**Kick-off: ceiling-mounted SCARA robot arm**

Packaging and small-assembly customers have no floor left beside their conveyors. They want a four-axis SCARA that hangs over the line and reaches every point of the circle below it, the centre included. Plan on 500 a year.

**Performance**
- Reach 500 mm, vertical stroke 150 mm. Payload 3 kg rated, 5 kg at most.
- At full reach the tool sweeps at 5 m/s or more with any payload. It lifts at 0.9 m/s and turns at 3,000°/s.
- Repeatability ±0.02 mm.
- Both arm joints turn at least 200° either way from straight.

**Fitting in**
- The robot hangs under two steel rails 192 mm apart. It is held by four M10 screws, 160 mm along the rails by 216 mm across, and two 8 mm dowels 216 mm apart, 5 mm behind the pattern's middle.
- It may stand 250 mm up between the rails, mating plugs not counted, and hang 600 mm below them with the tool raised.
- Two fitters lift it overhead: 35 kg at most.
- Tools clamp on a 20 h6 shank, 30 mm long.
- Our cabinet runs on single-phase 220 V and feeds four servo motors, 1,550 W in all.
- Ten signal cores and three 6 mm air tubes go to the second arm. No cable or hose may hang outside on the way.

**Safety and environment**
- IP40, indoors.
- The tool must not sink when power fails.
- If the control fails, each arm joint must still come to a firm end. Users must be able to narrow the swing mechanically (ISO 10218-1).

**Money and people**
- Factory cost €4,500 without the cabinet.
- We are a robot builder with a general machine shop. New tooling may cost €80,000 in all.
- Our fitters screw and plug; they don't crimp or solder.

**Design reasoning**

**What speed does to a hanging load**

I set both arm joints at 720°/s, or 12.6 rad/s. The shoulder alone then sweeps the tool at 12.6 × 0.5 = 6.3 m/s. Both joints together, passing through the straight pose, give 9.4 m/s.

That pose is the governing load case. The tool's acceleration is 12.6² × 0.25 + 25.1² × 0.25 = 197 m/s², so 5 kg pulls outward with about 990 N. With the tool lowered and the load's centre at the shank's tip, this acts 0.48 m below the elbow's bearing and tilts it with about 470 N m. The same load at rest tilts it with only 12 N m.

**Two equal arms, one under the other**

To reach the centre, both arms must be 250 mm long. Arms of 300 and 200 mm would leave a 200 mm hole in the middle. The second arm must also pass right under the first, so a column hangs it lower. With the tool raised, the top of the 320 mm quill is 21 mm below the first arm, and its tip is 517.5 mm below the rails.

**Joints with an open middle**

Cables have to cross both joints inside. A motor on the joint's axis would save a belt but block that path. I put the motors beside the axes, 87.5 mm away at the shoulder (J1) and 100 mm at the elbow (J2). 1:1 toothed belts drive hollow strain wave reducers of sizes 32 and 25. A planetary reducer with one arc minute of play would lose 0.15 mm at the tool. Direct-drive motors with 216 N m of peak torque would not suit the cost aim.

The reduction is 51:1. The 750 W motor gives 2.39 × 51 = 122 N m and the 400 W motor 1.27 × 51 = 65 N m, before losses. The reducers' ratings, 76 and 39 N m, therefore set the limits, with peaks of 216 and 98 N m. Stopping in 0.25 s takes 50 rad/s², for which 216 N m allows 4.3 kg m². The rated load takes 0.75 kg m² of that. The input turns at 6,120 rpm, too fast for grease, so both units run in oil with breathers and drain plugs.

The elbow's bearing allows 258 N m, well under 470. A larger reducer would add mass at the elbow. Instead, the controller slows both joints through the straight pose, to 62% with 5 kg lowered. The payload's share falls to 181 N m, and the tool still moves at 5.8 m/s.

**One shaft that lifts and turns**

A separate screw and guide would crowd the arm's nose and add moving mass. I use a 20 mm ball screw spline with a lead of 20 mm and two driven nuts.

For lift (J3), a 200 W motor drives the screw nut through 30:58 teeth. Its force is 2π × 0.64 × 1.93 × 0.88 / 0.02 = 340 N, against 54 N for 5 kg and the quill. For turning (J4), 8:1 in one belt would need a 204 mm pulley on a 16-tooth pinion, in an arm about 100 mm wide. Two stages, 30:80 and 16:48, fit. They give 0.64 × 8 = 5.1 N m before losses, and the drive is set to 4.

The nuts work on one shaft, so the lift motor must also follow the turning. At both top speeds it runs at 6,930 rpm, and 7,000 is its limit. Both motors need brakes: with only the screw nut held, the load would spiral down.

**A stop for more than one turn**

Each joint swings 450° in all, which a fixed lug can't allow. A steel sleeve carries the joint's angle up through the hollow shaft to a hub with one tooth. The tooth pushes a loose 30° block along an arc track to a firm end at ±230°. Each extra block narrows the swing by 30° a side.

The J1 sleeve's tube is 34 mm wide with a 1 mm wall. At the drive's peak it sees 216,000 / 1,660 = 130 MPa in shear, where its steel yields at 375 or more. In a full-speed runaway it twists for good and so softens the blow.

**Cables that only twist**

Thirteen lines pass J1 and nine pass J2, with loose coils above each joint to spread the twist. The harness comes finished, with crimped contacts that click into the main connector and plugs at the wrist, so fitters do no crimping. Slit rubber bushes go round it after threading.

**Structure, and how each family is made**

The first arm is a box, 390 × 140 × 60 mm, sand cast in A356 round a core. Milling could not close the box in one piece. The base cover is cast too. Patterns suit 500 a year and are meant to leave tooling money for three moulds: motor hood, second arm cover and belly cover, all in flame-retardant ABS with draft and 2.5 mm walls.

Base flange, motor stand, second arm frame, nut housing and bearing block are milled from 6061. Collar, output flange and column are turned. The column is 65 mm wide with a 53 mm bore: at 258 N m it sees 258,000 / 15,000 = 17 MPa. Pulleys are turned and hobbed in 6061, with their flanges pressed on where they have any. The countershaft with its pinion is 42CrMo4.

Stop housings are milled from 7075. Sleeves, hubs and blocks are cut from heat-treated 42CrMo4. Flat steel plates, the arm's lid and the coil tray are laser cut. Rubber and foam pieces are cut from sheet. For cost, one plate design serves three motors and one tension block serves all five belts.

Motors, reducers, screw spline, belts, bearings, seals, connectors and air fittings are bought.

**Building and servicing it**

The base is built first: reducer, motor, belt and stop. The first arm follows as a unit, then the column, and only then is the harness threaded. At J2 the belt goes in slack, and a motor pulley without flanges is lowered into it. The second arm is built on the bench, bolted under the column and plugged in. Its upper cover is laid on before that. The other covers come last, with belly and base cover wired on service loops.

Oil is changed with the arms on. The encoder battery is changed from below. For a wrist motor, the second arm has to be unplugged and let down on six screws, which I accept for the clean outside.

**Check against the brief**

- Reach 500 mm, stroke 150 mm, the full circle and a swing of ±225° (±200° asked): met.
- Payload: the lift force suffices for 5 kg, with 340 N against 54 N. Heavy or lowered loads need reduced speed through the straight pose. Torque in motion, with the arms' own inertia, and bearing loads are to be tested.
- Speed: 5.8 m/s at worst, 1.0 m/s lift and 3,500°/s turn by calculation; to be tested under load.
- Repeatability ±0.02 mm: to be tested.
- Mounting: met. The pattern and dowels match, and the base is 189 mm wide in the rails' 192 mm gap.
- Height: met, about 211 mm above the mounting face over the connector's levers (250 allowed), and 517.5 mm below (600 allowed).
- Mass: met at 27 kg, of 35.
- Tool shank 20 h6 × 30 mm, 220 V and 750 + 400 + 2 × 200 = 1,550 W, ten cores and three tubes, all lines inside: met.
- IP40: to be tested. The cover's quill tube ends 1 mm above the stop cap, the test wire's own width, so that gap must shrink first.
- Power failure: both wrist brakes close. 5 kg and the quill load J3's with 54 × 0.02 / (2π × 1.93) = 0.09 N m, of its 1.3, so the tool stays up. Any dip while it closes is to be tested. J1 and J2 have no brakes and can be pushed by hand.
- Control failure: the firm ends are at ±230°. After a full-speed runaway J1 may overrun by an estimated 23°, which the guarding must allow for. Sleeve and hub are then replaced, and reducer and harness inspected. To be tested. Whether this end is firm enough is still to be asked of the buyer; if not, J1's sleeve needs a thicker wall.
- Narrowing the swing: the tracks allow it in 30° steps, but the extra blocks aren't in the model yet.
- No crimping or soldering by fitters: met.
- Factory cost (€4,500) and tooling (€80,000): not costed; a priced parts list and tooling quotes are needed before release. Castings, three moulds and shared pieces serve them.

The thinnest margin is the harness. At J1's hard stop it twists by an estimated 357° a metre, against a rating of 360, so it needs a life test. The runaway would take it to 357 × 253 / 230 = 393, so J1's coil must be lengthened first.

design.py (build123d, millimetres) builds the pieces and their assembly, and ends with product, the parts list, where each made piece names the folder of its shop programs. Its other words: bodies: what moves as one, the first standing still; joins: how the copies of a body hold; joints: a tree, each at 0 in the pose drawn; stops: copies that meet at the end of a range; couples: gears, screws, belts and cables; followers: pushed along until they touch; cables: drawn only; order: each copy with the way it comes from, and how far; show: about six seconds of the product at work; stands: false if it is held, hung or bolted down; mounted: what a wall, door or bench holds; pushed: stays until it is moved on; carries: the load of its use; yearly: how many are made in a year; spec: the ratings, loads, sizes and flows of such a product; aside: pushed off its place meanwhile; drives: what moves each axis; tools: tool points with their payload; unit: two parts of one bought reducer or screw. Part 1 of 4:

FILE: design.py
"""Ceiling-hung four-axis SCARA: 500 mm reach, 150 mm stroke, 3 kg rated and 5 kg at most.

Both arms point toward -x and the quill is raised. Levels (Z_...) count from the mounting face.
"""
import math
from dataclasses import dataclass
from functools import cache
from types import SimpleNamespace as Sizes

from build123d import *


UP, DOWN = (0, 0, 1), (0, 0, -1)
PITCH = {3: 0.5, 4: 0.7, 5: 0.8, 6: 1, 10: 1.5, 12: 1}  # ISO coarse; M12 is fine
CLEAR = {3: 3.4, 4: 4.5, 5: 5.5, 6: 6.6}  # ISO 273 medium
CAP = {3: (5.5, 2.5), 4: (7, 3), 5: (8.5, 4), 6: (10, 5)}  # ISO 4762: head, key
BUTTON = {3: (5.7, 1.65, 2), 4: (7.6, 2.2, 2.5), 5: (9.5, 2.75, 3)}  # ISO 7380: head, height, key
SUNK = 2.24  # ISO 10642: head over thread diameter
DRILL_POINT = 140
LEAD_IN = 0.5
EDGE_BREAK = 0.4  # on the cut edges that a hand meets


# ---------------------------------------------------------------- patterns and holes

def ring(d, count, first=0, x=0):
    return [(x + d / 2 * math.cos(a), d / 2 * math.sin(a)) for a in (math.radians(first + 360 * k / count) for k in range(count))]


def grid(length, width, x=0, y=0):
    return [(x + a * length / 2, y + b * width / 2) for a, b in ((-1, -1), (1, -1), (1, 1), (-1, 1))]


def both_sides(xs, y):
    return [(x, -y) for x in xs] + [(x, y) for x in reversed(xs)]


@dataclass
class Holes:
    """Like holes. kind: drilled, tapped, reamed, counterbored (a flat floor) or countersunk (d is the mouth)."""
    kind: str
    at: list
    along: tuple
    d: float
    depth: float
    through: bool = False

    @property
    def core(self):
        return round(self.d - PITCH[self.d], 2) if self.kind == "tapped" else self.d - 0.2 if self.kind == "reamed" else self.d

    @property
    def drilled_to(self):
        return self.depth + (0 if self.through else 2 * PITCH[self.d] if self.kind == "tapped" else 1 if self.kind == "reamed" else 0)


def holes(kind, spots, z, along, d, depth=0, through=False):
    return Holes(kind, [(x, y, z) for x, y in spots], along, d, depth, through)


def broken(h, far_end=None):
    """The countersinks that break the edges of holes: at their mouths, or at the level where upright ones come out."""
    if far_end is None:
        return Holes("countersunk", h.at, h.along, h.d + 2 * EDGE_BREAK, 0)
    return holes("countersunk", [p[:2] for p in h.at], far_end, UP if h.along == DOWN else DOWN, h.d + 2 * EDGE_BREAK)


def cut_holes(*groups):
    """Subtracts the holes from the part that is being built."""
    for h in groups:
        r, core = h.d / 2, h.core / 2
        if h.kind == "countersunk":
            half = [(0, -1), (r, -1), (r, 0), (0, r)]
        elif h.through or h.kind == "counterbored":
            half = [(0, -1), (r, -1), (r, h.depth + h.through), (0, h.depth + h.through)]
        else:
            step = [(core, h.depth), (core, h.drilled_to)] if core < r else []
            half = [(0, -1), (r, -1), (r, h.depth), *step, (0, h.drilled_to + core / math.tan(math.radians(DRILL_POINT / 2)))]
        tool = Solid.revolve(Face(Wire.make_polygon([(a, 0, b) for a, b in half])), 360, Axis.Z)
        add([tool.moved(Plane(p, z_dir=h.along).location) for p in h.at], mode=Mode.SUBTRACT)


def chamfered(corners):
    """Corners (r, z) or (r, z, chamfer) as a plain list of points."""
    points = []
    for before, corner, after in zip([corners[-1], *corners], corners, [*corners[1:], corners[0]]):
        if len(corner) == 2:
            points.append(corner)
            continue
        for other in (before, after):
            share = corner[2] / math.dist(other[:2], corner[:2])
            points.append(tuple(c + (o - c) * share for c, o in zip(corner[:2], other)))
    return points


def half_section(corners):
    """The sketch that a round piece is revolved from."""
    with BuildSketch(Plane.XZ) as section:
        with BuildLine():
            Polyline(*chamfered(corners), close=True)
        make_face()
    return section.sketch


def ring_section(bore, outside, z0, z1):
    return half_section([(bore / 2, z0), (outside / 2, z0), (outside / 2, z1), (bore / 2, z1)])


def stadium(x0, x1, r, z=0):
    with BuildSketch(Plane.XY.offset(z)) as outline:
        with Locations(((x0 + x1) / 2, 0)):
            SlotCenterToCenter(abs(x1 - x0), 2 * r)
    return outline.sketch


def slope(degrees):
    return math.tan(math.radians(degrees))


# ---------------------------------------------------------------- skeleton

ARM = 250  # J1 to J2, and J2 to the quill
STROKE, SWING, TURN = 150, 225, 360
OVERTRAVEL = 3  # from each end of the stroke to its bumper
OVERSWING = 5  # degrees from each end of a swing to its hard stop
Z_FLANGE, Z_BASE_TOP = -20, 173
Z_ARM_TOP, Z_ARM = -116.5, -176.5
Z_HOOD_TOP, Z_COVER_TOP = -33.5, -250
Z_FRAME_TOP, Z_FRAME, Z_BELLY, Z_TIP = -433, -443.5, -472, -517.5
CEILING = -Z_TIP  # the mounting face over the raised tip

# ---------------------------------------------------------------- skin

# Base cover: origin on J1, in the mounting face.
BASE_X = 45  # the middle of flange and cover, behind J1
FLANGE = Sizes(length=250, width=240, corner=8)
BASE = Sizes(length=220, width=160, corner=6, edge=4, taper=3, wall=4, inner=3, foot=3, rim_width=189, rim=3, rim_corner=15,
             rim_edge=1)  # the radius on the cast rim's edge
WINDOW = Sizes(x=6, length=98, width=114, corner=8)
BASE_SCREWS = both_sides([BASE_X - 80, BASE_X, BASE_X + 80], 89) + grid(238, 80, BASE_X)
PANEL_SCREWS = grid(102, 118, WINDOW.x)

ROOT_R = 1.25  # half a wall, in the inside corners of the moulded hood and arm cover

# Hood: origin on J2, in the first arm's top face.
HOOD = Sizes(centres=101, r=56, rim_r=65, rim=4, wall=2.5, edge=4, draft=1, height=Z_HOOD_TOP - Z_ARM_TOP,
             knee=(66, 0), waist=(8, 34), toe=(-70, 67), knee_r=45, waist_r=250)  # x and drop of the roof's corners
HOOD_SCREWS = both_sides([0, HOOD.centres], 61)

# Second arm: origin on J2, in the frame's top face.
NOSE, TAIL, TAIL_END = -ARM, 121, 171
ARM2_R, BARREL_R = 50, 70
BAND_R = ARM2_R + 0.1  # the cover's foot band
HOUSING_HEIGHT, BUMPER_T = 53, 3
QUILL_LENGTH, COLLAR_H = 320, 10
STOP_TOP = Z_TIP - Z_FRAME_TOP + QUILL_LENGTH - COLLAR_H - STROKE - OVERTRAVEL - BUMPER_T  # the seat of the lower limit's bumper
COVER = Sizes(wall=2.5, draft=0.6, edge=4.5, blend=8, height=Z_COVER_TOP - Z_FRAME_TOP, band=23.5, ledge=3,
              waist=-89, upper_nose=43.2, upper_tail=44.2, lower_nose=47.8, lower_tail=48.8,
              crown_from=-40, crown_r=800, slope_from=70, slope=36.5, slope_r=12,
              front_crease=(NOSE, 88, 11), rear_crease=(0, 102, 10),  # x, height there, degrees
              opening=112, well=22, chimney=50, chimney_top=174,
              tube=46, tube_foot=STOP_TOP + 1, tube_wall=2)
COVER_SCREW_X, COVER_SCREW_Z = (-234, -64, 106), 9
BELLY = Sizes(nose=-118, tail=94, r=49, barrel=69, blend=40, depth=Z_FRAME - Z_BELLY, wall=2.5, draft=1, edge=1.5, boss=7,
              hole=3.6)  # ISO 273 coarse, for the scatter of the moulding's shrinkage
BELLY_SCREWS = both_sides([-99, 72], 43.5) + [(BELLY.nose - 43.5, 0), (BELLY.tail + 43.5, 0)]
ELBOWS = [(0, 0), (-20, -15), (-20, 15)]
BELLY_SOCKET, SOCKET_HOLES, SOCKET_CUTOUT = (26, 0), 19, 16.2  # WS16 square-flange socket

# ---------------------------------------------------------------- bought units: catalogue sizes, their insides

RATIO = 51  # 100 and 102 teeth; the flexspline is held and the circular spline turns
J1_GEAR = Sizes(size=32, d=142, ring=24, neck=112, neck_to=37, hub=118, height=44, pilot=116, pilot_h=8, out_pilot=80, flex=82,
                shaft=45, bore=36, shaft_top=30, bearing=58, ring_circle=132, out_circle=100, screw=5, sleeve_circle=54,
                pulley_circle=41, top_oring=120, out_oring=84, sleeve_oring=38, filler=46, filler_at=135, oil=10, rpm=7000, grams=3100)
J2_GEAR = Sizes(size=25, d=110, ring=21.5, neck=86, neck_to=29, hub=90, height=33.5, pilot=87, pilot_h=7, out_pilot=62, flex=62,
                shaft=38, bore=29, shaft_top=17, bearing=48, ring_circle=102, out_circle=77, screw=4, sleeve_circle=44,
                pulley_circle=34, top_oring=90, out_oring=65, sleeve_oring=30, filler=35, filler_at=345, oil=6, rpm=7500, grams=1440)
GEAR_SCREWS, GEAR_FIRST, OUT_PILOT_H, CORD = 12, 15, 4, 2
GEAR_LIP, SEAL = Sizes(width=2.5, height=3), Sizes(width=4, height=3.5)
# Each reducer is filled by measure (oil, in ml) through its breather's port in the input cover, and drained by a flush plug in the output's neck
OIL = Sizes(thread=5, plug=5, gallery=3, drain=3.5, recess=2.5, way=14)  # drain: over the neck's foot; way: the hole for the breather's socket spanner
FACE_80 = Sizes(frame=80, pilot=70, circle=90, screw=5, shaft=19, shaft_length=35, key=6, flange=8, plate=(84, 114), slots=(56, 98))
FACE_60 = Sizes(frame=60, pilot=50, circle=70, screw=4, shaft=14, shaft_length=30, key=5, flange=7, plate=(66, 82), slots=(26, 70))
MOTOR_PILOT_H, ENCODER_H = 3, 22
MOTORS = {  # leads: the way that the cables leave the plugs, in the motor's own frame
    "J1": Sizes(face=FACE_80, watts=750, torque=2.39, case=85, brake=0, leads=DOWN, grams=2200),
    "J2": Sizes(face=FACE_60, watts=400, torque=1.27, case=69, brake=0, leads=DOWN, grams=1100),
    "J3": Sizes(face=FACE_60, watts=200, torque=0.64, case=51, brake=30, leads=DOWN, grams=800),
    "J4": Sizes(face=FACE_60, watts=200, torque=0.64, case=51, brake=30, leads=UP, grams=800)}
PLUG = Sizes(length=22, width=14, height=11, reach=5, gland=17, grip=0.04)  # grip: a spigot over its seat
# The spigots' codes: power is round with a flat, the others are oblong and square with one corner cut off. None enters a seat of another kind.
CODES = {"power": Sizes(d=9, flat=1), "encoder": Sizes(length=9.5, width=5, corner=2), "user": Sizes(length=7.2, width=7.2, corner=2)}
MOTOR_LEADS = ("power", "encoder")
LEAD_PLUG = Sizes(d=11, length=16)
WRIST_SOCKET = Sizes(length=28, width=12, height=18, pitch=14, screws=36, ear=3, ear_h=10)
QUILL = Sizes(d=20, bore=14, length=QUILL_LENGTH, lead=20, seat=30, ball=1.5, groove=0.8)  # tool seat 20 h6
SNAP_RING = Sizes(wire=2, gap=3, from_end=4)  # DIN 7993 A 20, in a groove that the quill's maker grinds
NUT = Sizes(ring=56, flange=72, flange_h=6, below=14, above=8, circle=64, body=43.5, tail=35, pulley_circle=31)
SPLINE_NUT, SCREW_NUT = (Z_TIP - Z_FRAME_TOP + QUILL.seat + COLLAR_H + BUMPER_T + OVERTRAVEL, 12), (-32, 11)  # their ends, from the flange's seat
HAN = Sizes(x=WINDOW.x, y=32, length=93, width=43, holes=(83, 32), cutout=(65, 35), height=28)  # size 10B bulkhead housing
AIR_INLETS, BASE_SOCKET = [(x, -12) for x in (-30, -10, 10)], (31, -38)


# ---------------------------------------------------------------- belt drives

@dataclass
class Teeth:
    """A pulley's rim for an S3M or S5M belt. The groove is that of JIS B 1857: two flank arcs about points of the pitch line, and round lips."""
    pitch: float
    count: int

    def __post_init__(self):
        under_cord, self.groove, depth, self.flank, self.lip = {3: (0.38, 1.95, 1.11, 1.98, 0.28), 5: (0.48, 3.25, 1.77, 3.31, 0.55)}[self.pitch]
        self.pitch_d = self.pitch * self.count / math.pi
        self.d = round(self.pitch_d - 2 * under_cord, 2)
        self.root = self.d - 2 * depth


def belt(pitch, driver, driven, length, width):
    """A stock belt on its two pulleys; its length sets their distance."""
    small, large = Teeth(pitch, driver), Teeth(pitch, driven)
    half = (length - pitch * (driver + driven) / 2) / 4
    distance = round(half + math.sqrt(half ** 2 - (large.pitch_d - small.pitch_d) ** 2 / 8), 1)
    return Sizes(driver=small, driven=large, distance=distance, width=width, back={3: 1, 5: 1.7}[pitch],
                 name=f"toothed belt {length}-S{pitch}M-{width}, rubber with glass cord")


J1_BELT, J2_BELT = belt(5, 40, 40, 375, 15), belt(5, 32, 32, 360, 15)
J3_BELT = belt(3, 30, 58, 300, 10)
J4_BELT, SPLINE_BELT = belt(3, 30, 80, 588, 10), belt(5, 16, 48, 445, 15)
RIM_T = 1.5  # the pulleys' pressed-on flanges
HUB_LAND = Sizes(width=1.3, height=0.8)  # bears on the shaft's shoulder, and keeps the hub off the motor's face
# Motor pulleys: origin at the lower end of the teeth, which lies drop below the shaft's end.
J1_PULLEY = Sizes(face=FACE_80, teeth=J1_BELT.driver, width=16.5, seat=52, press=0.1, rim=70, hub=32, drop=0)
J2_PULLEY = Sizes(face=FACE_60, teeth=J2_BELT.driver, width=16.5, seat=None, hub=26, drop=0)  # no flanges: it is lowered into its belt
WRIST_PULLEY = Sizes(face=FACE_60, teeth=J3_BELT.driver, width=11, seat=25, press=0.07, rim=33, hub=23.5, drop=1.5)
PINION = Sizes(teeth=SPLINE_BELT.driver, width=16, seat=17, press=0.06, rim=30, shoulder=11, collar=3.5, journal=12, length=34, key=4, key_length=10)
INPUT_PULLEY = Sizes(height=20, socket=4)
J2_RIMS = Sizes(width=J2_PULLEY.width, seat=44, press=0.09, rim=56, teeth_from=INPUT_PULLEY.height - RIM_T - J2_PULLEY.width)  # the J2 belt is guided on the input pulley
# The nuts' pulleys nest: the screw nut's is a cup, which reaches down into a recess of the spline nut's.
NUT_PULLEY = Sizes(web=4, bore=21, cup=50, recess=53)
SPLINE_PULLEY = Sizes(teeth=SPLINE_BELT.driven, width=PINION.width, socket=3)
SCREW_PULLEY = Sizes(teeth=J3_BELT.driven, width=WRIST_PULLEY.width, socket=17.5)
WHEEL = Sizes(teeth=J4_BELT.driven, width=11, hub=20, hub_h=2.5)
WASHER = Sizes(d=24, t=3)
DOWEL = Sizes(d=5, length=12, tight=7, free=5)  # both holes are blind, so that it can't work out
DOWEL_SLOT = Sizes(length=6.5, depth=DOWEL.free + 0.5)  # it points at the pilot or dowel that locates the piece, and sets only the angle
PLATE_T, PLATE_CORNER, PLATE_TRAVEL = 6, 8, 4
TENSIONER = Sizes(length=10, width=24, height=10, screws=16, gap=5)

# ---------------------------------------------------------------- the hard stops of J1 and J2

# Each joint passes a full turn, so its stop floats. The cable sleeve brings the output's angle up through the hollow shaft, to a hub with one tooth.
# The tooth takes a loose block along an arc track in a fixed housing, until the block meets a buffer and then the track's end.
# Hub, block and housing have their origin on the joint's axis, in the track's floor. tooth, block, at: degrees; the others are radii and lengths.
STOP = Sizes(journal=26, core=26.5, rim=32, guard=34, track=41, tooth=30, block=30, corner=1.6, gap=0.3, end_play=0.5, play=0.1, over_pulley=1, lead_in=0.3, mouth=1, screw=5)
BUFFER = Sizes(width=4, t=5, arc=14, play=0.2)  # its round nose stands out of the track's end
BUFFER_R = STOP.track - BUFFER.width / 2
BUFFER_NOSE = math.degrees(math.asin((BUFFER.width - BUFFER.play) / 2 / BUFFER_R))
BLOCK_SWING = SWING + OVERSWING - 180 + (STOP.tooth + STOP.block) / 2  # from the track's middle to each end
TRACK_END = BLOCK_SWING + STOP.block / 2
FINGERS = Sizes(count=6, slot=4, length=5, roof=2, room=2.2, corner=1.6, play=0.2)  # the sleeve's slotted end, and its pockets in the hub
DRIVE = Sizes(corner=3, play=0.1)  # the sleeve's hexagon, and its socket in the collar or the output flange
J1_STOP = Sizes(gear=J1_GEAR, at=0, floor=2.5, height=10, hexagon=46, drive=12, finger_wall=2.5, neck=43)  # neck: a dish under the grommet
J2_STOP = Sizes(gear=J2_GEAR, at=135, floor=2, height=6, hexagon=36, drive=9, finger_wall=2, neck=35)  # neck: it stands in the tray's eye
HUB_UNDER = 3 + STOP.over_pulley  # from the input pulley's top, over its screws' heads
SLEEVE = Sizes(wall=1, end=10, taper=2, gap=1, flange=3, proud=INPUT_PULLEY.height + HUB_UNDER + FINGERS.length, mouth=1.5,
               heads=2, hole=3.6)  # ISO 273 coarse: the flange slips under its screws until the hexagon bears


def stop_floor(s):
    """The level of the track's floor, from the reducer's mounting face."""
    return s.gear.shaft_top - INPUT_PULLEY.socket + INPUT_PULLEY.height + STOP.over_pulley + s.floor


def track_depth(s):
    return s.height + STOP.end_play


J1_STOP_Z, J2_STOP_Z = Z_FLANGE + stop_floor(J1_STOP), Z_ARM - Z_ARM_TOP + stop_floor(J2_STOP)  # over the base flange, and from the first arm's top face
J1_HOUSING = Sizes(front=-25, back=43, width=105, tunnel=73, corner=7, ring=38.5, heads=19)  # it stands on two legs, astride the belt
J1_STOP_SCREWS = both_sides([-18, 27], 45)
BRIDGE = Sizes(length=12, width=104, t=2, eye=36, screws=94, height=J1_STOP_Z + track_depth(J1_STOP), corner=5)  # it is also the J1 stop's lid
BRIDGE_SCREWS = both_sides([0], BRIDGE.screws / 2)
STOP_BOSS = Sizes(r=49, angles=(60, 150, 210), width=12, seat=J2_STOP_Z - J2_STOP.floor, stock=2, heads=5.2)  # in the first arm, under the J2 housing
J2_STOP_SCREWS = [ring(2 * STOP_BOSS.r, 1, angle)[0] for angle in STOP_BOSS.angles]

# ---------------------------------------------------------------- the harness's lines, in their order round each bush

J1_LINES = ("air 3", "J4 power", "first arm earth", "J4 encoder", "battery", "J2 encoder", "user", "second arm earth", "J3 power", "air 1", "J3 encoder", "air 2", "J2 power")
J2_LINES = ("user", "J3 power", "J3 encoder", "air 1", "second arm earth", "air 2", "J4 power", "J4 encoder", "air 3")
BUSH = Sizes(t=10, squeeze=2, slit=0.4)  # each hole is slit to the rim, so the bush is laid round the threaded lines
EARTH = Sizes(washer=1.5, lug=0.8, reach=15, barrel=2.5)  # a stud: serrated washer on bare metal, ring terminal, M4 screw


def line_d(name):
    return 6 if "air" in name else 3 if "earth" in name or name == "battery" else 5


def bush(bore, circle, lines, first):
    return Sizes(d=bore + BUSH.squeeze, spots=dict(zip(lines, ring(circle, len(lines), first))))


# ---------------------------------------------------------------- base: origin on J1, in the mounting face

STAND = Sizes(front=-35, back=57.5, width=116, room=80, height=38, corner=6)  # origin under the motor
STAND_SCREWS = both_sides([-14, 48], 49)
J1_MOTOR_X = J1_BELT.distance
EARTH_STUD, PANEL_STUD = (25, 58), (HAN.x - HAN.holes[0] / 2, HAN.y)  # the plate's is under the connector's flange
COVER_STUD = Sizes(x=75, y=-68, z=14, d=14, height=16, spot=1)  # a boss inside the cover's wall
PANEL = Sizes(length=110, width=126, t=4, corner=5, top=Z_BASE_TOP - BASE.wall)
CLIP = Sizes(reach=13.5, bore=18, t=1.2, width=10, spacer=25)
CLIP_SCREWS = [(-16, -39), (4, -39)]
# Mastering: a gauge rod through the hollow quill enters this hole at one angle of J1 and of J2 (elbow to the left, both within 180 degrees of
# the drawn pose). The quill's flat, square to the frame's nose, gives J4
ZERO_HOLE = (-68, 64)


def gear_ring(gear, x=0):
    return ring(gear.ring_circle, GEAR_SCREWS, GEAR_FIRST, x)


def gear_output(gear):
    return ring(gear.out_circle, GEAR_SCREWS, GEAR_FIRST)


def filler_spot(gear, x=0):
    return ring(2 * gear.filler, 1, gear.filler_at, x)


def tensioner_x(face):
    return face.plate[0] / 2 + TENSIONER.gap + TENSIONER.length / 2


def tensioner_screws(x):
    return both_sides([x], TENSIONER.screws / 2)


MOUNT_PATTERN = (160, 216)
FLANGE_BORE = 70
FLANGE_HOLES = dict(
    mounting=holes("drilled", grid(*MOUNT_PATTERN, 55), 0, DOWN, 11, -Z_FLANGE, True),
    mounting_seats=holes("counterbored", grid(*MOUNT_PATTERN, 55), Z_FLANGE, UP, 18, 2),
    mounting_threads=holes("tapped", grid(*MOUNT_PATTERN, 30), 0, DOWN, 10, -Z_FLANGE, True),
    dowels=holes("reamed", both_sides([60], MOUNT_PATTERN[1] / 2), 0, DOWN, 8, 5),
    reducer=holes("drilled", gear_ring(J1_GEAR), 0, DOWN, 5.5, -Z_FLANGE, True),
    reducer_heads=holes("counterbored", gear_ring(J1_GEAR), 0, DOWN, 9.5, 6),
    breather=holes("drilled", filler_spot(J1_GEAR), 0, DOWN, OIL.way, -Z_FLANGE - J1_GEAR.pilot_h - 0.5, True),
    cover=holes("tapped", BASE_SCREWS, 0, DOWN, 3, 8),
    stand=holes("tapped", [(J1_MOTOR_X + x, y) for x, y in STAND_SCREWS], 0, DOWN, 5, 12),
    stop=holes("tapped", J1_STOP_SCREWS, 0, DOWN, STOP.screw, -Z_FLANGE - J1_GEAR.pilot_h - 0.5, True),
    earth_stud=holes("tapped", [EARTH_STUD], 0, DOWN, 4, 8.5),
    zero=holes("reamed", [ZERO_HOLE], Z_FLANGE, UP, 8, 10),
    earth=Holes("tapped", [(BASE_X - FLANGE.length / 2, -80, Z_FLANGE / 2)], (1, 0, 0), 4, 8),
    rear_earth=Holes("tapped", [(BASE_X + FLANGE.length / 2, -80, Z_FLANGE / 2)], (-1, 0, 0), 4, 8))
FLANGE_HOLES |= dict(  # the mouths that lie open to the hand
    mounting_mouths=broken(FLANGE_HOLES["mounting"]),
    mounting_seat_mouths=broken(FLANGE_HOLES["mounting"], Z_FLANGE + FLANGE_HOLES["mounting_seats"].depth),
    upper_thread_mouths=broken(FLANGE_HOLES["mounting_threads"]),
    lower_thread_mouths=broken(FLANGE_HOLES["mounting_threads"], Z_FLANGE),
    **{name + "_mouths": broken(FLANGE_HOLES[name]) for name in ("earth", "rear_earth")})
BASE_COVER_HOLES = dict(
    rim=holes("drilled", BASE_SCREWS, BASE.rim, DOWN, 3.4, BASE.rim, True),
    rim_heads=holes("countersunk", BASE_SCREWS, BASE.rim, DOWN, 3 * SUNK),
    panel=holes("drilled", PANEL_SCREWS, Z_BASE_TOP, DOWN, 3.4, BASE.wall, True),
    panel_heads=holes("countersunk", PANEL_SCREWS, Z_BASE_TOP, DOWN, 3 * SUNK),
    earth_seat=holes("counterbored", [(COVER_STUD.x, COVER_STUD.y)], COVER_STUD.z - COVER_STUD.spot, UP, 10, COVER_STUD.spot),
    earth=holes("tapped", [(COVER_STUD.x, COVER_STUD.y)], COVER_STUD.z, UP, 4, 8))
PANEL_HOLES = dict(  # origin on J1, in the plate's underside
    screws=holes("tapped", PANEL_SCREWS + grid(SOCKET_HOLES, SOCKET_HOLES, *BASE_SOCKET), PANEL.t, DOWN, 3, PANEL.t, True),
    connector=holes("tapped", [*grid(*HAN.holes, HAN.x, HAN.y), PANEL_STUD], PANEL.t, DOWN, 4, PANEL.t, True),
    air=holes("tapped", AIR_INLETS, PANEL.t, DOWN, 12, PANEL.t, True),
    clips=holes("drilled", CLIP_SCREWS, PANEL.t, DOWN, 3.4, PANEL.t, True),
    clip_heads=holes("countersunk", CLIP_SCREWS, PANEL.t, DOWN, 3 * SUNK))
STAND_HOLES = dict(
    screws=holes("drilled", STAND_SCREWS, STAND.height, DOWN, 5.5, STAND.height, True),
    heads=holes("counterbored", STAND_SCREWS, STAND.height, DOWN, 9.5, 16),
    plate=holes("tapped", grid(*FACE_80.slots), STAND.height, DOWN, 5, 12),
    tensioner=holes("tapped", tensioner_screws(tensioner_x(FACE_80)), STAND.height, DOWN, 3, 8))
TENSIONER_HOLES = dict(
    screws=holes("drilled", tensioner_screws(0), TENSIONER.height, DOWN, 3.4, TENSIONER.height, True),
    pull=Holes("drilled", [(TENSIONER.length / 2, 0, PLATE_T / 2)], (-1, 0, 0), 3.4, TENSIONER.length, True))


def plate_holes(face):
    return dict(motor=holes("tapped", ring(face.circle, 4, 45), PLATE_T, DOWN, face.screw, PLATE_T, True),
                pull=Holes("tapped", [(face.plate[0] / 2, 0, PLATE_T / 2)], (-1, 0, 0), 3, (face.plate[0] - face.pilot) / 2, True))


# ---------------------------------------------------------------- first arm: origin on J1, in its top face

Z_COLLAR = Z_FLANGE - J1_GEAR.height
COLLAR = Sizes(d=120, height=Z_COLLAR - Z_ARM_TOP, spigot=86, spigot_h=3, bore=76, seat=OUT_PILOT_H + SLEEVE.flange + SLEEVE.heads, under_heads=12)  # origin at its foot
COLLAR_WEB = COLLAR.height - COLLAR.seat - J1_STOP.drive  # the underside of the web that takes the sleeve's hexagon
COLLAR_BUSH = bush(COLLAR.bore, 42, J1_LINES, 0)
COLLAR_SCREWS, COLLAR_DOWEL = ring(J1_GEAR.out_circle, 6), ring(J1_GEAR.out_circle, 1, 150)
ARM1 = Sizes(r=70, height=Z_ARM_TOP - Z_ARM, draft=1,  # the pattern's draft on the upright sides
             room_r=63, boss=4.5, boss_top=-44, fillet=3, deck=10, floor=12, lid_floor=-51,
             shaft_hole=82, top_hole=112, bevel=1.5, pulley_hole=54, hand_hole=82)
# The arm is a box, open under the hood and behind the lid; its deck frames the openings. The J2 motor stands in a walled well, with a duct on each side.
# The well's rear end is round, and lies under the hood's rim. Its shelf ends short of the tension screw's head.
WELL = Sizes(front=-187, end_x=HOOD.centres - ARM, end_r=HOOD.rim_r - 6, half=44, corner=8, wall=5, shelf=-21, shelf_end=-103, under=-28,
             slot=59, belt_way=31, belt_top=-26)
BAY = Sizes(x=-90, length=40, width=66, corner=6, top=-33, wall=5)  # for the battery, behind the lid
DUCT = Sizes(inner=BAY.width / 2 + BAY.wall, y=-48.5, z=-38, lane=6)  # the harness takes the near one
LID = Sizes(front=-178, r=68, corner=12, t=3, gap=0.5)
LID_SCREWS = both_sides([-162, -82, 0], 63.5) + [(63.5, 0)]
J2_MOTOR_X = -ARM + J2_BELT.distance
PULLEY_HOLE_X = J2_MOTOR_X + 3  # it stays behind the lid, and bares the belt's rear bight
BOARD = Sizes(length=62, width=36, t=1.6, corner=2, spacer=6, cell=(-26, 9))
CELL_PEGS = [(BOARD.cell[0] + 26 + way * 23.24, BOARD.cell[1] - way * 6) for way in (-1, 1)]  # Keystone 2460 AA holder
BOARD_SCREWS, BATTERY_HOLE, ARM1_STUD = both_sides([BAY.x + 12], 26), (BAY.x + (BAY.length + BAY.wall) / 2, 9), (-110, -20)
BATTERY_SOCKETS = {"harness": (-9, -12), "spare cell": (9, -12)}  # on the board: a JST PH and a JST XH, so that their plugs can't be swapped
FLOOR_TOP, SPOT = ARM1.floor - ARM1.height, 1.5  # a spot face's depth in the cast skin
# The slack of J2 is a coil on a tray, which is also the J2 stop's lid
TRAY = Sizes(d=110, t=BRIDGE.t, circle=100, clip_at=240, notch=(-4, -22), corner=4.5)
TRAY_SCREWS, TRAY_Z = ring(TRAY.circle, 3, TRAY.clip_at), J2_STOP_Z + track_depth(J2_STOP)
COIL_CLIP = Sizes(reach=16, bore=21.5, t=CLIP.t, width=CLIP.width)
COLLAR_HOLES = dict(
    reducer=holes("drilled", gear_output(J1_GEAR), COLLAR.height, DOWN, 5.5, COLLAR.under_heads, True),
    reducer_heads=holes("counterbored", gear_output(J1_GEAR), 0, UP, 9.5, COLLAR.height - COLLAR.under_heads),
    arm=holes("tapped", COLLAR_SCREWS, 0, UP, 6, 18),
    dowel=holes("reamed", COLLAR_DOWEL, 0, UP, DOWEL.d, DOWEL.tight))
ARM1_HOLES = dict(
    collar=holes("drilled", COLLAR_SCREWS, 0, DOWN, 6.6, ARM1.deck, True),
    collar_seats=holes("counterbored", COLLAR_SCREWS, LID.t - ARM1.height, UP, 11, ARM1.height - LID.t - ARM1.deck + SPOT),  # with a way through the floor
    dowel=holes("reamed", COLLAR_DOWEL, 0, DOWN, DOWEL.d, DOWEL.free + 0.5),
    reducer=holes("drilled", gear_ring(J2_GEAR, -ARM), -ARM1.height, UP, 4.5, ARM1.floor, True),
    reducer_heads=holes("counterbored", gear_ring(J2_GEAR, -ARM), FLOOR_TOP, DOWN, 8, 3),
    stop=holes("tapped", [(x - ARM, y) for x, y in J2_STOP_SCREWS], STOP_BOSS.seat, DOWN, STOP.screw, 12.5),
    earth=holes("tapped", [ARM1_STUD], WELL.shelf, DOWN, 4, 7.5),
    hood=holes("tapped", [(x - ARM, y) for x, y in HOOD_SCREWS], 0, DOWN, 3, 7),
    lid=holes("tapped", LID_SCREWS, LID.t - ARM1.height, UP, 3, 8),
    board=holes("tapped", BOARD_SCREWS, BAY.top, UP, 3, BAY.wall, True),
    battery=holes("counterbored", [BATTERY_HOLE], LID.t - ARM1.height, UP, 14, 12),
    shelf=holes("tapped", grid(*FACE_60.slots, J2_MOTOR_X), WELL.shelf, DOWN, 4, 9),
    tensioner=holes("tapped", tensioner_screws(J2_MOTOR_X + tensioner_x(FACE_60)), WELL.shelf, DOWN, 3, 8))
J1_STOP_HOLES = dict(
    screws=holes("drilled", J1_STOP_SCREWS, track_depth(J1_STOP), DOWN, CLEAR[STOP.screw], BRIDGE.height, True),
    heads=holes("counterbored", J1_STOP_SCREWS, track_depth(J1_STOP), DOWN, 9.5, J1_HOUSING.heads),
    bridge=holes("tapped", BRIDGE_SCREWS, track_depth(J1_STOP), DOWN, 4, 8))
J2_STOP_HOLES = dict(
    screws=holes("drilled", J2_STOP_SCREWS, track_depth(J2_STOP), DOWN, CLEAR[STOP.screw], TRAY_Z - STOP_BOSS.seat, True),
    heads=holes("counterbored", J2_STOP_SCREWS, track_depth(J2_STOP), DOWN, 9.5, STOP_BOSS.heads),
    breather=holes("drilled", filler_spot(J2_GEAR), track_depth(J2_STOP), DOWN, OIL.way, TRAY_Z - STOP_BOSS.seat, True),
    tray=holes("tapped", TRAY_SCREWS, track_depth(J2_STOP), DOWN, 3, TRAY_Z - STOP_BOSS.seat, True))
LID_HOLES = dict(screws=holes("drilled", LID_SCREWS, 0, UP, 3.4, LID.t, True), heads=holes("countersunk", LID_SCREWS, 0, UP, 3 * SUNK))
HOOD_HOLES = dict(screws=holes("drilled", HOOD_SCREWS, HOOD.rim, DOWN, 3.4, HOOD.rim, True), heads=holes("countersunk", HOOD_SCREWS, HOOD.rim, DOWN, 3 * SUNK))

# ---------------------------------------------------------------- second arm: origin on J2, in the frame's top face

Z_HEAD = Z_ARM - J2_GEAR.height
HEAD = Sizes(d=104, height=20, edge=2.5, seat=COLLAR.seat, socket=2)  # the J2 output flange; origin in its top face
FRAME = Sizes(t=Z_FRAME_TOP - Z_FRAME, flat=48.5, blend=20, rim=14, rim_outer=47.2, rim_inner=41.7, rim_gap=39, key_gap=12,
              hole=64, pulley_hole=36, block_hole=41)
FRAME_STUD = (-54, 0)
COLUMN = Sizes(d=65, length=Z_HEAD - HEAD.height + HEAD.socket - Z_FRAME_TOP - HOUSING_HEIGHT, foot=100, foot_h=14, root=2,  # origin under its foot
               top_bore=45, bore=53, step=125, spigot=62, spigot_h=3)
COLUMN_TOP_SCREWS, TOP_DOWEL = ring(54, 12), ring(54, 1, 75)
FOOT_SCREWS, FOOT_DOWEL = ring(84, 6), ring(84, 1, 150)
DECK_SCREWS, PILLAR_SCREWS = FOOT_SCREWS[::3], FOOT_SCREWS[1:3] + FOOT_SCREWS[4:]
COLUMN_BUSH = bush(COLUMN.bore, 30, J2_LINES, 20)
DUST_RING = Sizes(d=124, bore=61, t=12)  # foam, a tenth wider than the well that it closes; slit once, to go round the column
COUNTER_X = NOSE + SPLINE_BELT.distance
J3_MOTOR_X, J4_MOTOR_X = NOSE + J3_BELT.distance, COUNTER_X + J4_BELT.distance
J3_AHEAD = 7  # the J3 motor is set down so far ahead of its place, where its pulley's flange passes through the slack belt
BEARING = Sizes(bore=12, d=32, width=10, inner=18.4, clip=1.2, groove=33.7, groove_w=1.3)  # 6201, and a DIN 472 ring for its bore
BELT_WAY = 4.5  # from the pinion's flange to the yoke's back: the S5M belt, 3.6 over its teeth, lies there while the countershaft goes in
BLOCK = Sizes(length=54, width=62, flange=7, corner=5, body=40, below=13.5, lip=1.5, lip_bore=27, slots=(28, 50), throat=PINION.rim / 2 + BELT_WAY)
BEARINGS_Z = (BLOCK.lip - BLOCK.below, BLOCK.lip - BLOCK.below + BEARING.width + PINION.shoulder + PINION.width + PINION.collar)
CIRCLIP_Z, BLOCK_TOP, BLOCK_JAW = BEARINGS_Z[0] + BEARING.width, BEARINGS_Z[1] + BEARING.width, BEARINGS_Z[1] - 1
# The nut housing is the arm's upper chord and the frame its lower one
HOUSING = Sizes(width=86, height=HOUSING_HEIGHT, deck=11, pad=102, pad_corner=25, blend=10, hole=48,
                leg=10, leg_y=36, legs=(-192, -143), posts=(-75, -60), rib_from=NOSE + 5, rib_under=28, pillar=(24, 17), pillars=(50, 75), corner=4)
HOUSING_SCREWS = both_sides([*HOUSING.legs, HOUSING.posts[0]], HOUSING.leg_y)
HOUSING_DOWELS = [(sum(HOUSING.legs) / 2, HOUSING.leg_y), (31.5, -38)]
DECK_UNDER, DECK_MIDDLE = HOUSING.height - HOUSING.deck, HOUSING.height - HOUSING.deck / 2
QUILL_COLLAR = Sizes(d=38, height=COLLAR_H, slit=1.5, screw_r=14.5, under_head=5.5, recess=22.2)
BUMPER = Sizes(d=35, bore=22, t=BUMPER_T)
STOP_CAP = Sizes(height=STOP_TOP - HOUSING.height - NUT.flange_h, flange=5, d=55, bore=22, room=41, gap=0.5)  # origin on the nut ring's flange
HEAD_HOLES = dict(
    reducer=holes("drilled", gear_output(J2_GEAR), 0, DOWN, 4.5, HEAD.height, True),
    reducer_heads=holes("counterbored", gear_output(J2_GEAR), -HEAD.height, UP, 7.5, 8),
    column=holes("drilled", COLUMN_TOP_SCREWS, -HEAD.seat, DOWN, 4.5, HEAD.height - HEAD.seat - HEAD.socket, True),
    column_heads=holes("counterbored", COLUMN_TOP_SCREWS, -HEAD.seat, DOWN, 7.5, 4.5))
COLUMN_HOLES = dict(
    top=holes("tapped", COLUMN_TOP_SCREWS, COLUMN.length, DOWN, 4, 12),
    foot=holes("tapped", FOOT_SCREWS, 0, UP, 6, COLUMN.foot_h, True),
    key_ways=holes("drilled", gear_output(J2_GEAR), 0, UP, 7.5, COLUMN.foot_h, True),
    dowel=holes("reamed", FOOT_DOWEL, 0, UP, DOWEL.d, DOWEL.tight),
    top_dowel=holes("reamed", TOP_DOWEL, COLUMN.length, DOWN, DOWEL.d, DOWEL.tight))
FRAME_HOLES = dict(
    column=holes("drilled", PILLAR_SCREWS, 0, DOWN, 6.6, FRAME.t, True),
    screw_ways=holes("drilled", DECK_SCREWS, 0, DOWN, 11, FRAME.t, True),
    spline=holes("tapped", ring(NUT.circle, 6, 0, NOSE), 0, DOWN, 4, 7.2),
    housing=holes("tapped", HOUSING_SCREWS, 0, DOWN, 5, 7.2),
    housing_dowels=holes("reamed", HOUSING_DOWELS, 0, DOWN, DOWEL.d, DOWEL.tight),
    slides=holes("tapped", grid(*FACE_60.slots, J4_MOTOR_X) + grid(*BLOCK.slots, COUNTER_X) + [FRAME_STUD], 0, DOWN, 4, FRAME.t, True),
    tensioners=holes("tapped", tensioner_screws(J4_MOTOR_X + tensioner_x(FACE_60)) + tensioner_screws(COUNTER_X + BLOCK.length / 2 + TENSIONER.gap + TENSIONER.length / 2), 0, DOWN, 3, FRAME.t, True),
    belly=holes("tapped", BELLY_SCREWS, -FRAME.t, UP, 3, 7.5),
    cover_near=Holes("tapped", [(x, -FRAME.rim_outer, COVER_SCREW_Z) for x in COVER_SCREW_X], (0, 1, 0), 3, FRAME.rim_outer - FRAME.rim_inner, True),
    cover_far=Holes("tapped", [(x, FRAME.rim_outer, COVER_SCREW_Z) for x in COVER_SCREW_X], (0, -1, 0), 3, FRAME.rim_outer - FRAME.rim_inner, True),
    nose=Holes("tapped", [(NOSE - FRAME.flat, y, 6 - FRAME.t) for y in (-10, 10)], (1, 0, 0), 4, 8),
    tail=Holes("tapped", [(TAIL_END, y, 6 - FRAME.t) for y in (-10, 10)], (-1, 0, 0), 4, 8))
FRAME_HOLES |= {name + "_mouths": broken(FRAME_HOLES[name]) for name in ("nose", "tail")}
HOUSING_HOLES = dict(
    screws=holes("drilled", HOUSING_SCREWS, HOUSING.height, DOWN, 5.5, HOUSING.height, True),
    heads=holes("counterbored", HOUSING_SCREWS, HOUSING.height, DOWN, 9.5, 9),
    pillars=holes("drilled", PILLAR_SCREWS, HOUSING.height, DOWN, 6.6, HOUSING.height, True),
    deck=holes("drilled", DECK_SCREWS + grid(*BLOCK.slots, COUNTER_X), HOUSING.height, DOWN, 6.6, HOUSING.deck, True),  # four lead a driver to the block's screws
    column_dowel=holes("reamed", FOOT_DOWEL, HOUSING.height, DOWN, DOWEL.d, DOWEL.free + 0.5),
    nut=holes("tapped", ring(NUT.circle, 6, 0, NOSE), HOUSING.height, DOWN, 4, HOUSING.deck, True),
    plate=holes("tapped", grid(*FACE_60.slots, J3_MOTOR_X), HOUSING.height, DOWN, 4, 9),
    tensioner=holes("tapped", tensioner_screws(J3_MOTOR_X + tensioner_x(FACE_60)), HOUSING.height, DOWN, 3, HOUSING.deck, True),
    dowel=holes("reamed", HOUSING_DOWELS[:1], 0, UP, DOWEL.d, DOWEL.free + 0.5),
    **{f"{j}_socket": Holes("tapped", [(way * WRIST_SOCKET.screws / 2, side * HOUSING.pad / 2, DECK_MIDDLE) for way in (-1, 1)], (0, -side, 0), 3, 7)
       for j, side in (("J3", 1), ("J4", -1))})
BLOCK_PULL = Holes("tapped", [(BLOCK.length / 2, 0, PLATE_T / 2)], (-1, 0, 0), 3, 7.5)
COVER_SIDE = BAND_R - COVER_SCREW_Z * slope(COVER.draft)
COVER_HOLES = [Holes(kind, [(x, side * COVER_SIDE, COVER_SCREW_Z) for x in COVER_SCREW_X], (0, -side, 0), d, depth, kind == "drilled")
               for side in (-1, 1) for kind, d, depth in (("drilled", 3.4, COVER.wall), ("countersunk", 3 * SUNK, 0))]
SOCKET_BOSS = Sizes(d=6, height=4, pilot=2.3)
BELLY_HOLES = dict(
    screws=holes("drilled", BELLY_SCREWS, -BELLY.depth, UP, BELLY.hole, BELLY.wall, True),
    heads=holes("countersunk", BELLY_SCREWS, -BELLY.depth, UP, 3 * SUNK),
    elbows=holes("drilled", ELBOWS, -BELLY.depth, UP, 10.3, BELLY.wall, True),
    socket=holes("drilled", [BELLY_SOCKET], -BELLY.depth, UP, SOCKET_CUTOUT, BELLY.wall, True),
    socket_screws=holes("drilled", grid(SOCKET_HOLES, SOCKET_HOLES, *BELLY_SOCKET), -BELLY.depth, UP, SOCKET_BOSS.pilot, BELLY.wall + SOCKET_BOSS.height, True))
COLLAR_REACH = math.sqrt((QUILL_COLLAR.d / 2) ** 2 - (QUILL_COLLAR.screw_r - 3.75) ** 2)  # where the clamp screw's counterbore begins
QUILL_COLLAR_HOLES = dict(
    head=Holes("counterbored", [(QUILL_COLLAR.screw_r, COLLAR_REACH, QUILL_COLLAR.height / 2)], (0, -1, 0), 7.5, COLLAR_REACH - QUILL_COLLAR.under_head - QUILL_COLLAR.slit / 2),
    shank=Holes("drilled", [(QUILL_COLLAR.screw_r, QUILL_COLLAR.under_head + QUILL_COLLAR.slit / 2, QUILL_COLLAR.height / 2)], (0, -1, 0), 4.5, QUILL_COLLAR.under_head, True),
    thread=Holes("tapped", [(QUILL_COLLAR.screw_r, -QUILL_COLLAR.slit / 2, QUILL_COLLAR.height / 2)], (0, -1, 0), 4, 14, True),
    brackets=holes("tapped", ring(2 * QUILL_COLLAR.screw_r, 4, 90)[:3], QUILL_COLLAR.height, DOWN, 3, QUILL_COLLAR.height, True))

# ---------------------------------------------------------------- sections of the turned pieces: (r, z, chamfer)

FIT = 0.02  # play of a pilot in its H7 bore, off the pilot
COLLAR_CORE, HEAD_CORE = (s.hexagon - 2 for s in (J1_STOP, J2_STOP))  # the turned holes that the hexagon sockets are milled from
COLLAR_SECTION = [
    (COLLAR.bore / 2, -COLLAR.spigot_h, LEAD_IN), ((COLLAR.spigot - FIT) / 2, -COLLAR.spigot_h, LEAD_IN), ((COLLAR.spigot - FIT) / 2, 0), (COLLAR.d / 2, 0, LEAD_IN),
    (COLLAR.d / 2, COLLAR.height, LEAD_IN), (J1_GEAR.out_pilot / 2, COLLAR.height, LEAD_IN), (J1_GEAR.out_pilot / 2, COLLAR.height - COLLAR.seat),
    (COLLAR_CORE / 2, COLLAR.height - COLLAR.seat), (COLLAR_CORE / 2, COLLAR_WEB), (COLLAR.bore / 2, COLLAR_WEB)]
HEAD_SECTION = [
    (HEAD_CORE / 2, HEAD.socket - HEAD.height), (COLUMN.d / 2, HEAD.socket - HEAD.height), (COLUMN.d / 2, -HEAD.height, LEAD_IN), (HEAD.d / 2, -HEAD.height, HEAD.edge),
    (HEAD.d / 2, 0, HEAD.edge), (J2_GEAR.out_pilot / 2, 0, LEAD_IN), (J2_GEAR.out_pilot / 2, -HEAD.seat), (HEAD_CORE / 2, -HEAD.seat)]
COLUMN_SECTION = [
    (COLUMN.bore / 2, -COLUMN.spigot_h, 1), ((COLUMN.spigot - FIT) / 2, -COLUMN.spigot_h, LEAD_IN), ((COLUMN.spigot - FIT) / 2, 0), (COLUMN.foot / 2, 0, LEAD_IN),
    (COLUMN.foot / 2, COLUMN.foot_h, LEAD_IN), ((COLUMN.d - FIT) / 2, COLUMN.foot_h, COLUMN.root), ((COLUMN.d - FIT) / 2, COLUMN.length, LEAD_IN),
    (COLUMN.top_bore / 2, COLUMN.length, LEAD_IN), (COLUMN.top_bore / 2, COLUMN.step), (COLUMN.bore / 2, COLUMN.step)]
BEARING_SEAT, SEAT_END, UPPER_SEAT = PINION.journal + 0.008, -PINION.shoulder - BEARING.width, PINION.width + PINION.collar  # k5
COUNTERSHAFT_SECTION = [
    (0, -PINION.length), ((PINION.journal - FIT) / 2, -PINION.length, LEAD_IN), ((PINION.journal - FIT) / 2, SEAT_END - 0.5), (BEARING_SEAT / 2, SEAT_END),
    (BEARING_SEAT / 2, -PINION.shoulder), (PINION.seat / 2, -PINION.shoulder, 0.3), (PINION.seat / 2, 0), (PINION.teeth.d / 2, 0), (PINION.teeth.d / 2, PINION.width),
    (PINION.seat / 2, PINION.width), (PINION.seat / 2, UPPER_SEAT, 0.3), (BEARING_SEAT / 2, UPPER_SEAT), (BEARING_SEAT / 2, UPPER_SEAT + BEARING.width, LEAD_IN), (0, UPPER_SEAT + BEARING.width)]
COUNTERSHAFT_THREAD = holes("tapped", [(0, 0)], -PINION.length, UP, 5, 12)
KEY_Z = PINION.key_length / 2 + 0.5 - PINION.length
WHEEL_SECTION = [(PINION.journal / 2, 0, 0.3), (WHEEL.teeth.d / 2, 0), (WHEEL.teeth.d / 2, WHEEL.width), (WHEEL.hub / 2, WHEEL.width),
                 (WHEEL.hub / 2, WHEEL.width + WHEEL.hub_h), (PINION.journal / 2, WHEEL.width + WHEEL.hub_h, 0.3)]
WHEEL_HOLES = holes("drilled", ring(46, 12, 15), WHEEL.width, DOWN, 8, WHEEL.width, True)
RING_SEAT = QUILL_COLLAR.height - SNAP_RING.from_end - SNAP_RING.wire / math.sqrt(2)  # a 45 degree cone, which presses the snap ring into its groove
QUILL_COLLAR_SECTION = [
    (QUILL.d / 2, 0, LEAD_IN), (QUILL_COLLAR.d / 2, 0, LEAD_IN), (QUILL_COLLAR.d / 2, QUILL_COLLAR.height, LEAD_IN), (QUILL_COLLAR.recess / 2, QUILL_COLLAR.height, LEAD_IN),
    (QUILL_COLLAR.recess / 2, RING_SEAT + (QUILL_COLLAR.recess - QUILL.d) / 2), (QUILL.d / 2, RING_SEAT)]
OVER_RING, OVER_NUT = (z - NUT.flange_h + STOP_CAP.gap for z in (NUT.above, SCREW_NUT[1]))
STOP_CAP_SECTION = [
    (NUT.ring / 2 + 0.1, 0, LEAD_IN), (NUT.flange / 2, 0, LEAD_IN), (NUT.flange / 2, STOP_CAP.flange), (STOP_CAP.d / 2, STOP_CAP.flange), (STOP_CAP.d / 2, STOP_CAP.height, LEAD_IN),
    (STOP_CAP.bore / 2, STOP_CAP.height), (STOP_CAP.bore / 2, OVER_NUT), (STOP_CAP.room / 2, OVER_NUT), (STOP_CAP.room / 2, OVER_RING), (NUT.ring / 2 + 0.1, OVER_RING)]
STOP_CAP_HOLES = holes("drilled", ring(NUT.circle, 6), STOP_CAP.flange, DOWN, CLEAR[4], STOP_CAP.flange, True)


def seated_rim(p, teeth, foot, z):
    """Teeth from z upward, between the seats of two flanges."""
    return [(p.seat / 2, foot, 0.3), (p.seat / 2, z), (teeth.d / 2, z), (teeth.d / 2, z + p.width), (p.seat / 2, z + p.width), (p.seat / 2, z + p.width + RIM_T, 0.3)]


def motor_pulley_section(p):
    top, bore = p.face.shaft_length + p.drop - MOTOR_PILOT_H, p.face.shaft / 2
    land, hub_end = bore + HUB_LAND.width, top - HUB_LAND.height
    rim = seated_rim(p, p.teeth, -RIM_T, 0) if p.seat else [(p.teeth.d / 2, -RIM_T, 1), (p.teeth.d / 2, p.width + RIM_T)]
    return [(bore, -RIM_T, 0.3), *rim, (p.hub / 2, p.width + RIM_T), (p.hub / 2, hub_end, 0.3), (land, hub_end), (land, top), (bore, top, 0.3)]


def rim_section(p):
    bore = (p.seat - p.press) / 2
    return [(bore, 0, 0.3), (p.rim / 2, 0), (p.rim / 2, RIM_T), (bore, RIM_T)]


def input_pulley_section(gear, teeth, rims=None):
    """Its underside has a socket for the end of the hollow shaft."""
    p, bore = INPUT_PULLEY, gear.bore / 2 - 0.2
    rim = seated_rim(rims, teeth, 0, rims.teeth_from) if rims else [(teeth.d / 2, 0), (teeth.d / 2, p.height)]
    return [(gear.shaft / 2, 0, LEAD_IN), *rim, (bore, p.height), (bore, p.socket), (gear.shaft / 2, p.socket)]


def input_pulley_holes(gear):
    return holes("drilled", ring(gear.pulley_circle, 6), INPUT_PULLEY.height, DOWN, 3.4, INPUT_PULLEY.height - INPUT_PULLEY.socket, True)


def nut_pulley_section(p):
    """Origin in the mouth of the socket for the nut's end."""
    web, bore = p.socket + NUT_PULLEY.web, NUT_PULLEY.bore / 2
    step = (NUT_PULLEY.cup if web > p.width else NUT_PULLEY.recess) / 2
    return [(NUT.body / 2, 0, LEAD_IN), (p.teeth.d / 2, 0), (p.teeth.d / 2, p.width), (step, p.width), (step, web), (bore, web), (bore, p.socket), (NUT.body / 2, p.socket)]


def nut_pulley_holes(p):
    spots, web = ring(NUT.pulley_circle, 4, 45), p.socket + NUT_PULLEY.web
    return dict(screws=holes("drilled", spots, web, DOWN, 4.5, NUT_PULLEY.web, True), heads=holes("countersunk", spots, web, DOWN, 4 * SUNK))


def sleeve_size(s):
    gear, r = s.gear, s.gear.bore / 2 - SLEEVE.gap
    return Sizes(r=r, bore=r - s.finger_wall, waist=r - SLEEVE.wall, flange=gear.sleeve_circle / 2 + 5, foot=-SLEEVE.flange - SLEEVE.heads - s.drive,
                 top=gear.height + OUT_PILOT_H + gear.shaft_top + SLEEVE.proud - INPUT_PULLEY.socket)


def sleeve_section(s):
    """Origin in the reducer's output pilot; the tube rises through the input shaft and its pulley.

    Its flange closes on an O-ring, so it is also a standpipe: what weeps past the lower input seal stays round it, off the harness."""
    v = sleeve_size(s)
    return [(v.waist, v.foot, SLEEVE.mouth), (v.flange, v.foot), (v.flange, 0), (v.r, 0), (v.r, v.top, STOP.lead_in), (v.bore, v.top),
            (v.bore, v.top - SLEEVE.end), (v.waist, v.top - SLEEVE.end - SLEEVE.taper)]


def sleeve_holes(gear):
    return dict(screws=holes("drilled", ring(gear.sleeve_circle, 3, 90), -SLEEVE.flange, UP, SLEEVE.hole, SLEEVE.flange, True))


def hub_size(s):
    under = HUB_UNDER - STOP.over_pulley - s.floor
    return Sizes(under=under, roof=under + FINGERS.length, top=under + FINGERS.length + FINGERS.roof, recess=s.gear.pulley_circle / 2 + 3.5)


def stop_hub_section(s):
    """Its skirt runs in the housing's floor, round the pulley's screws, and takes the tooth's side load off the sleeve."""
    v, bore, journal = hub_size(s), sleeve_size(s).bore, STOP.journal - STOP.play / 2
    return [(v.recess, -s.floor), (journal, -s.floor, STOP.lead_in), (journal, STOP.end_play), (STOP.rim, STOP.end_play), (STOP.rim, s.height),
            (s.neck / 2, s.height), (s.neck / 2, v.top), (bore, v.top, STOP.mouth), (bore, v.under), (v.recess, v.under)]


def keyway(shaft, key):
    """DIN 6885: its width, and its floor from the axis."""
    return key, shaft / 2 + {4: 1.8, 5: 2.3, 6: 2.8}[key]


# ---------------------------------------------------------------- bodies that the covers are cut from


def base_body(inset=0):
    """The base cover's outside, or with the wall as inset its room."""
    with BuildPart() as body:
        with BuildSketch():
            with Locations((BASE_X, 0)):
                Rectangle(BASE.length - 2 * inset, BASE.width - 2 * inset)
        extrude(amount=Z_BASE_TOP - inset, taper=BASE.taper)
        upright = [e for e in body.edges() if abs(e.tangent_at(0).Z) > 0.5]
        fillet(upright, BASE.inner + 0.2 if inset else BASE.corner)
        fillet(body.faces().sort_by(Axis.Z)[-1].edges(), BASE.inner if inset else BASE.edge)
    return body.part


def hood_roof(inset):
    """Seen from the side: level over the motor, falling toward the elbow."""
    corners = [(x, HOOD.height - drop) for x, drop in ((200, 0), HOOD.knee, HOOD.waist, HOOD.toe)]
    with BuildSketch(Plane.XZ) as roof:
        with BuildLine():
            Polyline(*corners, (HOOD.toe[0], -10), (200, -10), close=True)
        make_face()
        for (x, _), r in ((HOOD.knee, HOOD.knee_r), (HOOD.waist, HOOD.waist_r)):
            fillet(roof.vertices().sort_by(lambda v: abs(v.X - x))[0], r)
        if inset:
            offset(amount=-inset, kind=Kind.INTERSECTION)
    return roof.sketch


def top_edges(body, above):
    """The rim of a roof: where it meets the walls."""
    roof = [f for f in body.faces() if f.normal_at().Z > 0.5 and f.center().Z > above]
    edges = [e for f in roof for e in f.edges()]
    return [e for e in edges if sum(e.is_same(other) for other in edges) == 1]


@cache
def hood_body(inset=0):
    with BuildPart() as body:
        extrude(stadium(0, HOOD.centres, HOOD.r - inset), HOOD.height + 5, taper=HOOD.draft)
        extrude(hood_roof(inset), 80, both=True, mode=Mode.INTERSECT)
        fillet(top_edges(body, 10), HOOD.edge - inset)
    return body.part


def barrel_outline(nose, tail, r, barrel, blend, z=0):
    """Two round ends and the barrel round J2, blended into the sides."""
    with BuildSketch(Plane.XY.offset(z)) as outline:
        add(stadium(nose, tail, r))
        Circle(barrel)
        fillet([v for v in outline.vertices() if abs(v.X) < barrel - 1 and abs(abs(v.Y) - r) < 0.01], blend)
    return outline.sketch


def tapered_outline(stations, inset):
    """Round ends at the first and last of the stations (x, half width), and straight flanks through the others."""
    (x0, r0), *between, (x1, r1) = [(x, half - inset) for x, half in stations]
    flank = []
    for x, r, (px, py), way in ((x0, r0, between[0], 1), (x1, r1, between[-1], -1)):
        angle = math.atan2(py, px - x) + way * math.acos(r / math.hypot(px - x, py))
        flank.append((x + r * math.cos(angle), r * math.sin(angle)))
    side = [flank[0], *between, flank[1]]
    with BuildSketch() as outline:
        with BuildLine():
            near = Polyline(*[(x, -y) for x, y in side])
            ThreePointArc(near @ 1, (x1 + r1, 0), side[-1])
            Polyline(*reversed(side))
            ThreePointArc(side[0], (x0 - r0, 0), near @ 0)
        make_face()
    return outline.sketch


def cover_roof(inset):
    """Seen from the side: a crown toward the nose, level at the column, a slope over the tail."""
    top, reach = COVER.height, 280
    with BuildSketch(Plane.XZ) as roof:
        with BuildLine():
            nose = (COVER.crown_from - reach, top - COVER.crown_r + math.sqrt(COVER.crown_r ** 2 - reach ** 2))
            TangentArc((COVER.crown_from, top), nose, tangent=(-1, 0))
            Polyline(nose, (nose[0], -10), (200, -10), (200, top - (200 - COVER.slope_from) * slope(COVER.slope)), (COVER.slope_from, top), (COVER.crown_from, top))
        make_face()
        fillet(roof.vertices().sort_by(lambda v: abs(v.X - COVER.slope_from))[0], COVER.slope_r)
        if inset:
            offset(amount=-inset, kind=Kind.INTERSECTION)
    return roof.sketch


def cover_step(stations, crease, inset):
    """A wider part of the cover's wall, which ends upward in a slanting, bevelled ledge. It is rounded inside under the ledge, and outside at the foot band."""
    x, height, angle = crease
    with BuildPart() as step:
        extrude(tapered_outline(stations, inset), COVER.height, UP, taper=COVER.draft)
        split(bisect_by=Plane((x, 0, height + 2 * COVER.ledge - inset / 2), z_dir=(-slope(angle), 0, 1)), keep=Keep.BOTTOM)
        chamfer(top_edges(step, 10), 2 * COVER.ledge)
        if inset:
            fillet([e for e in top_edges(step, 10) if e.length > 1 and (e.center().X > COVER.waist) == (x > COVER.waist)], ROOT_R)
        else:
            extrude(stadium(NOSE, TAIL, BARREL_R), COVER.band)
            fillet(step.faces().filter_by(Plane.XY).sort_by(Axis.Z)[1].inner_wires()[0].edges(), ROOT_R)
            extrude(stadium(NOSE, TAIL, BAND_R), COVER.height, taper=COVER.draft, mode=Mode.INTERSECT)
    return step.part


@cache
def cover_body(inset=0):
    """The second arm cover's outside, or with the wall as inset its room."""
    with BuildPart() as body:
        with BuildSketch() as plan:
            add(tapered_outline([(NOSE, COVER.upper_nose), (COVER.waist, ARM2_R - 0.2), (TAIL, COVER.upper_tail)], inset))
            Circle(BARREL_R - inset)
            fillet([v for v in plan.vertices() if abs(v.X) < BARREL_R - 5], COVER.blend + inset)
        extrude(amount=COVER.height + 5, dir=UP, taper=COVER.draft)
        extrude(cover_roof(inset), 80, both=True, mode=Mode.INTERSECT)
        fillet(top_edges(body, 60), COVER.edge - inset)
        add(cover_step([(NOSE, COVER.lower_nose), (COVER.waist - 6, ARM2_R - 0.5), (-20, 30)], COVER.front_crease, inset))
        with BuildPart(mode=Mode.PRIVATE) as rear:
            add(cover_step([(COVER.waist - 50, 40), (COVER.waist + 4, ARM2_R - 0.4), (TAIL, COVER.lower_tail)], COVER.rear_crease, inset))
            extrude(cover_roof(inset + 1), 80, both=True, mode=Mode.INTERSECT)
            if inset:
                fillet(rear.edges(Select.NEW).sort_by(Axis.X)[-1], ROOT_R)
        add(rear.part)
        if inset:
            with BuildPart() as band:
                extrude(stadium(NOSE, TAIL, BAND_R - inset), COVER.band - inset, taper=COVER.draft)
                fillet(edges_at(band, COVER.band - inset), ROOT_R)
    return body.part


@cache
def belly_body(inset=0):
    with BuildPart() as body:
        extrude(barrel_outline(BELLY.nose, BELLY.tail, BELLY.r - inset, BELLY.barrel - inset, BELLY.blend + inset), BELLY.depth - inset, UP, taper=BELLY.draft)
        fillet(body.faces().sort_by(Axis.Z)[-1].edges(), BELLY.edge)
        mirror(about=Plane.XY, mode=Mode.REPLACE)
    return body.part


# ---------------------------------------------------------------- made pieces: base

def mouth(d, z, way, x=0):
    """The section of a lead-in chamfer where a bore opens at z and runs on along way."""
    with BuildSketch(Plane.XZ.shift_origin((x, 0, 0))) as section:
        Polygon((0, z), (d / 2 + LEAD_IN, z), (d / 2, z + way * LEAD_IN), (0, z + way * LEAD_IN), align=None)
    return section.sketch


def cut_bore(d, z0, z1, x=0):
    """Subtracts a bore that opens at z0, with its lead-in."""
    with Locations((x, 0, (z0 + z1) / 2)):
        Cylinder(d / 2, abs(z1 - z0), mode=Mode.SUBTRACT)
    revolve(mouth(d, z0, math.copysign(1, z1 - z0), x), Axis((x, 0, 0), UP), mode=Mode.SUBTRACT)


def edges_at(part, z):
    """The edges that lie in one level."""
    return part.edges().filter_by(Plane.XY).filter_by_position(Axis.Z, z - 0.01, z + 0.01)


def plate_outline(length, width, corner, x=0, y=0, z=0):
    with BuildSketch(Plane.XY.offset(z)) as outline:
        with Locations((x, y)):
            RectangleRounded(length, width, corner)
    return outline.sketch


def flange_outline():
    return plate_outline(FLANGE.length, FLANGE.width, FLANGE.corner, BASE_X)
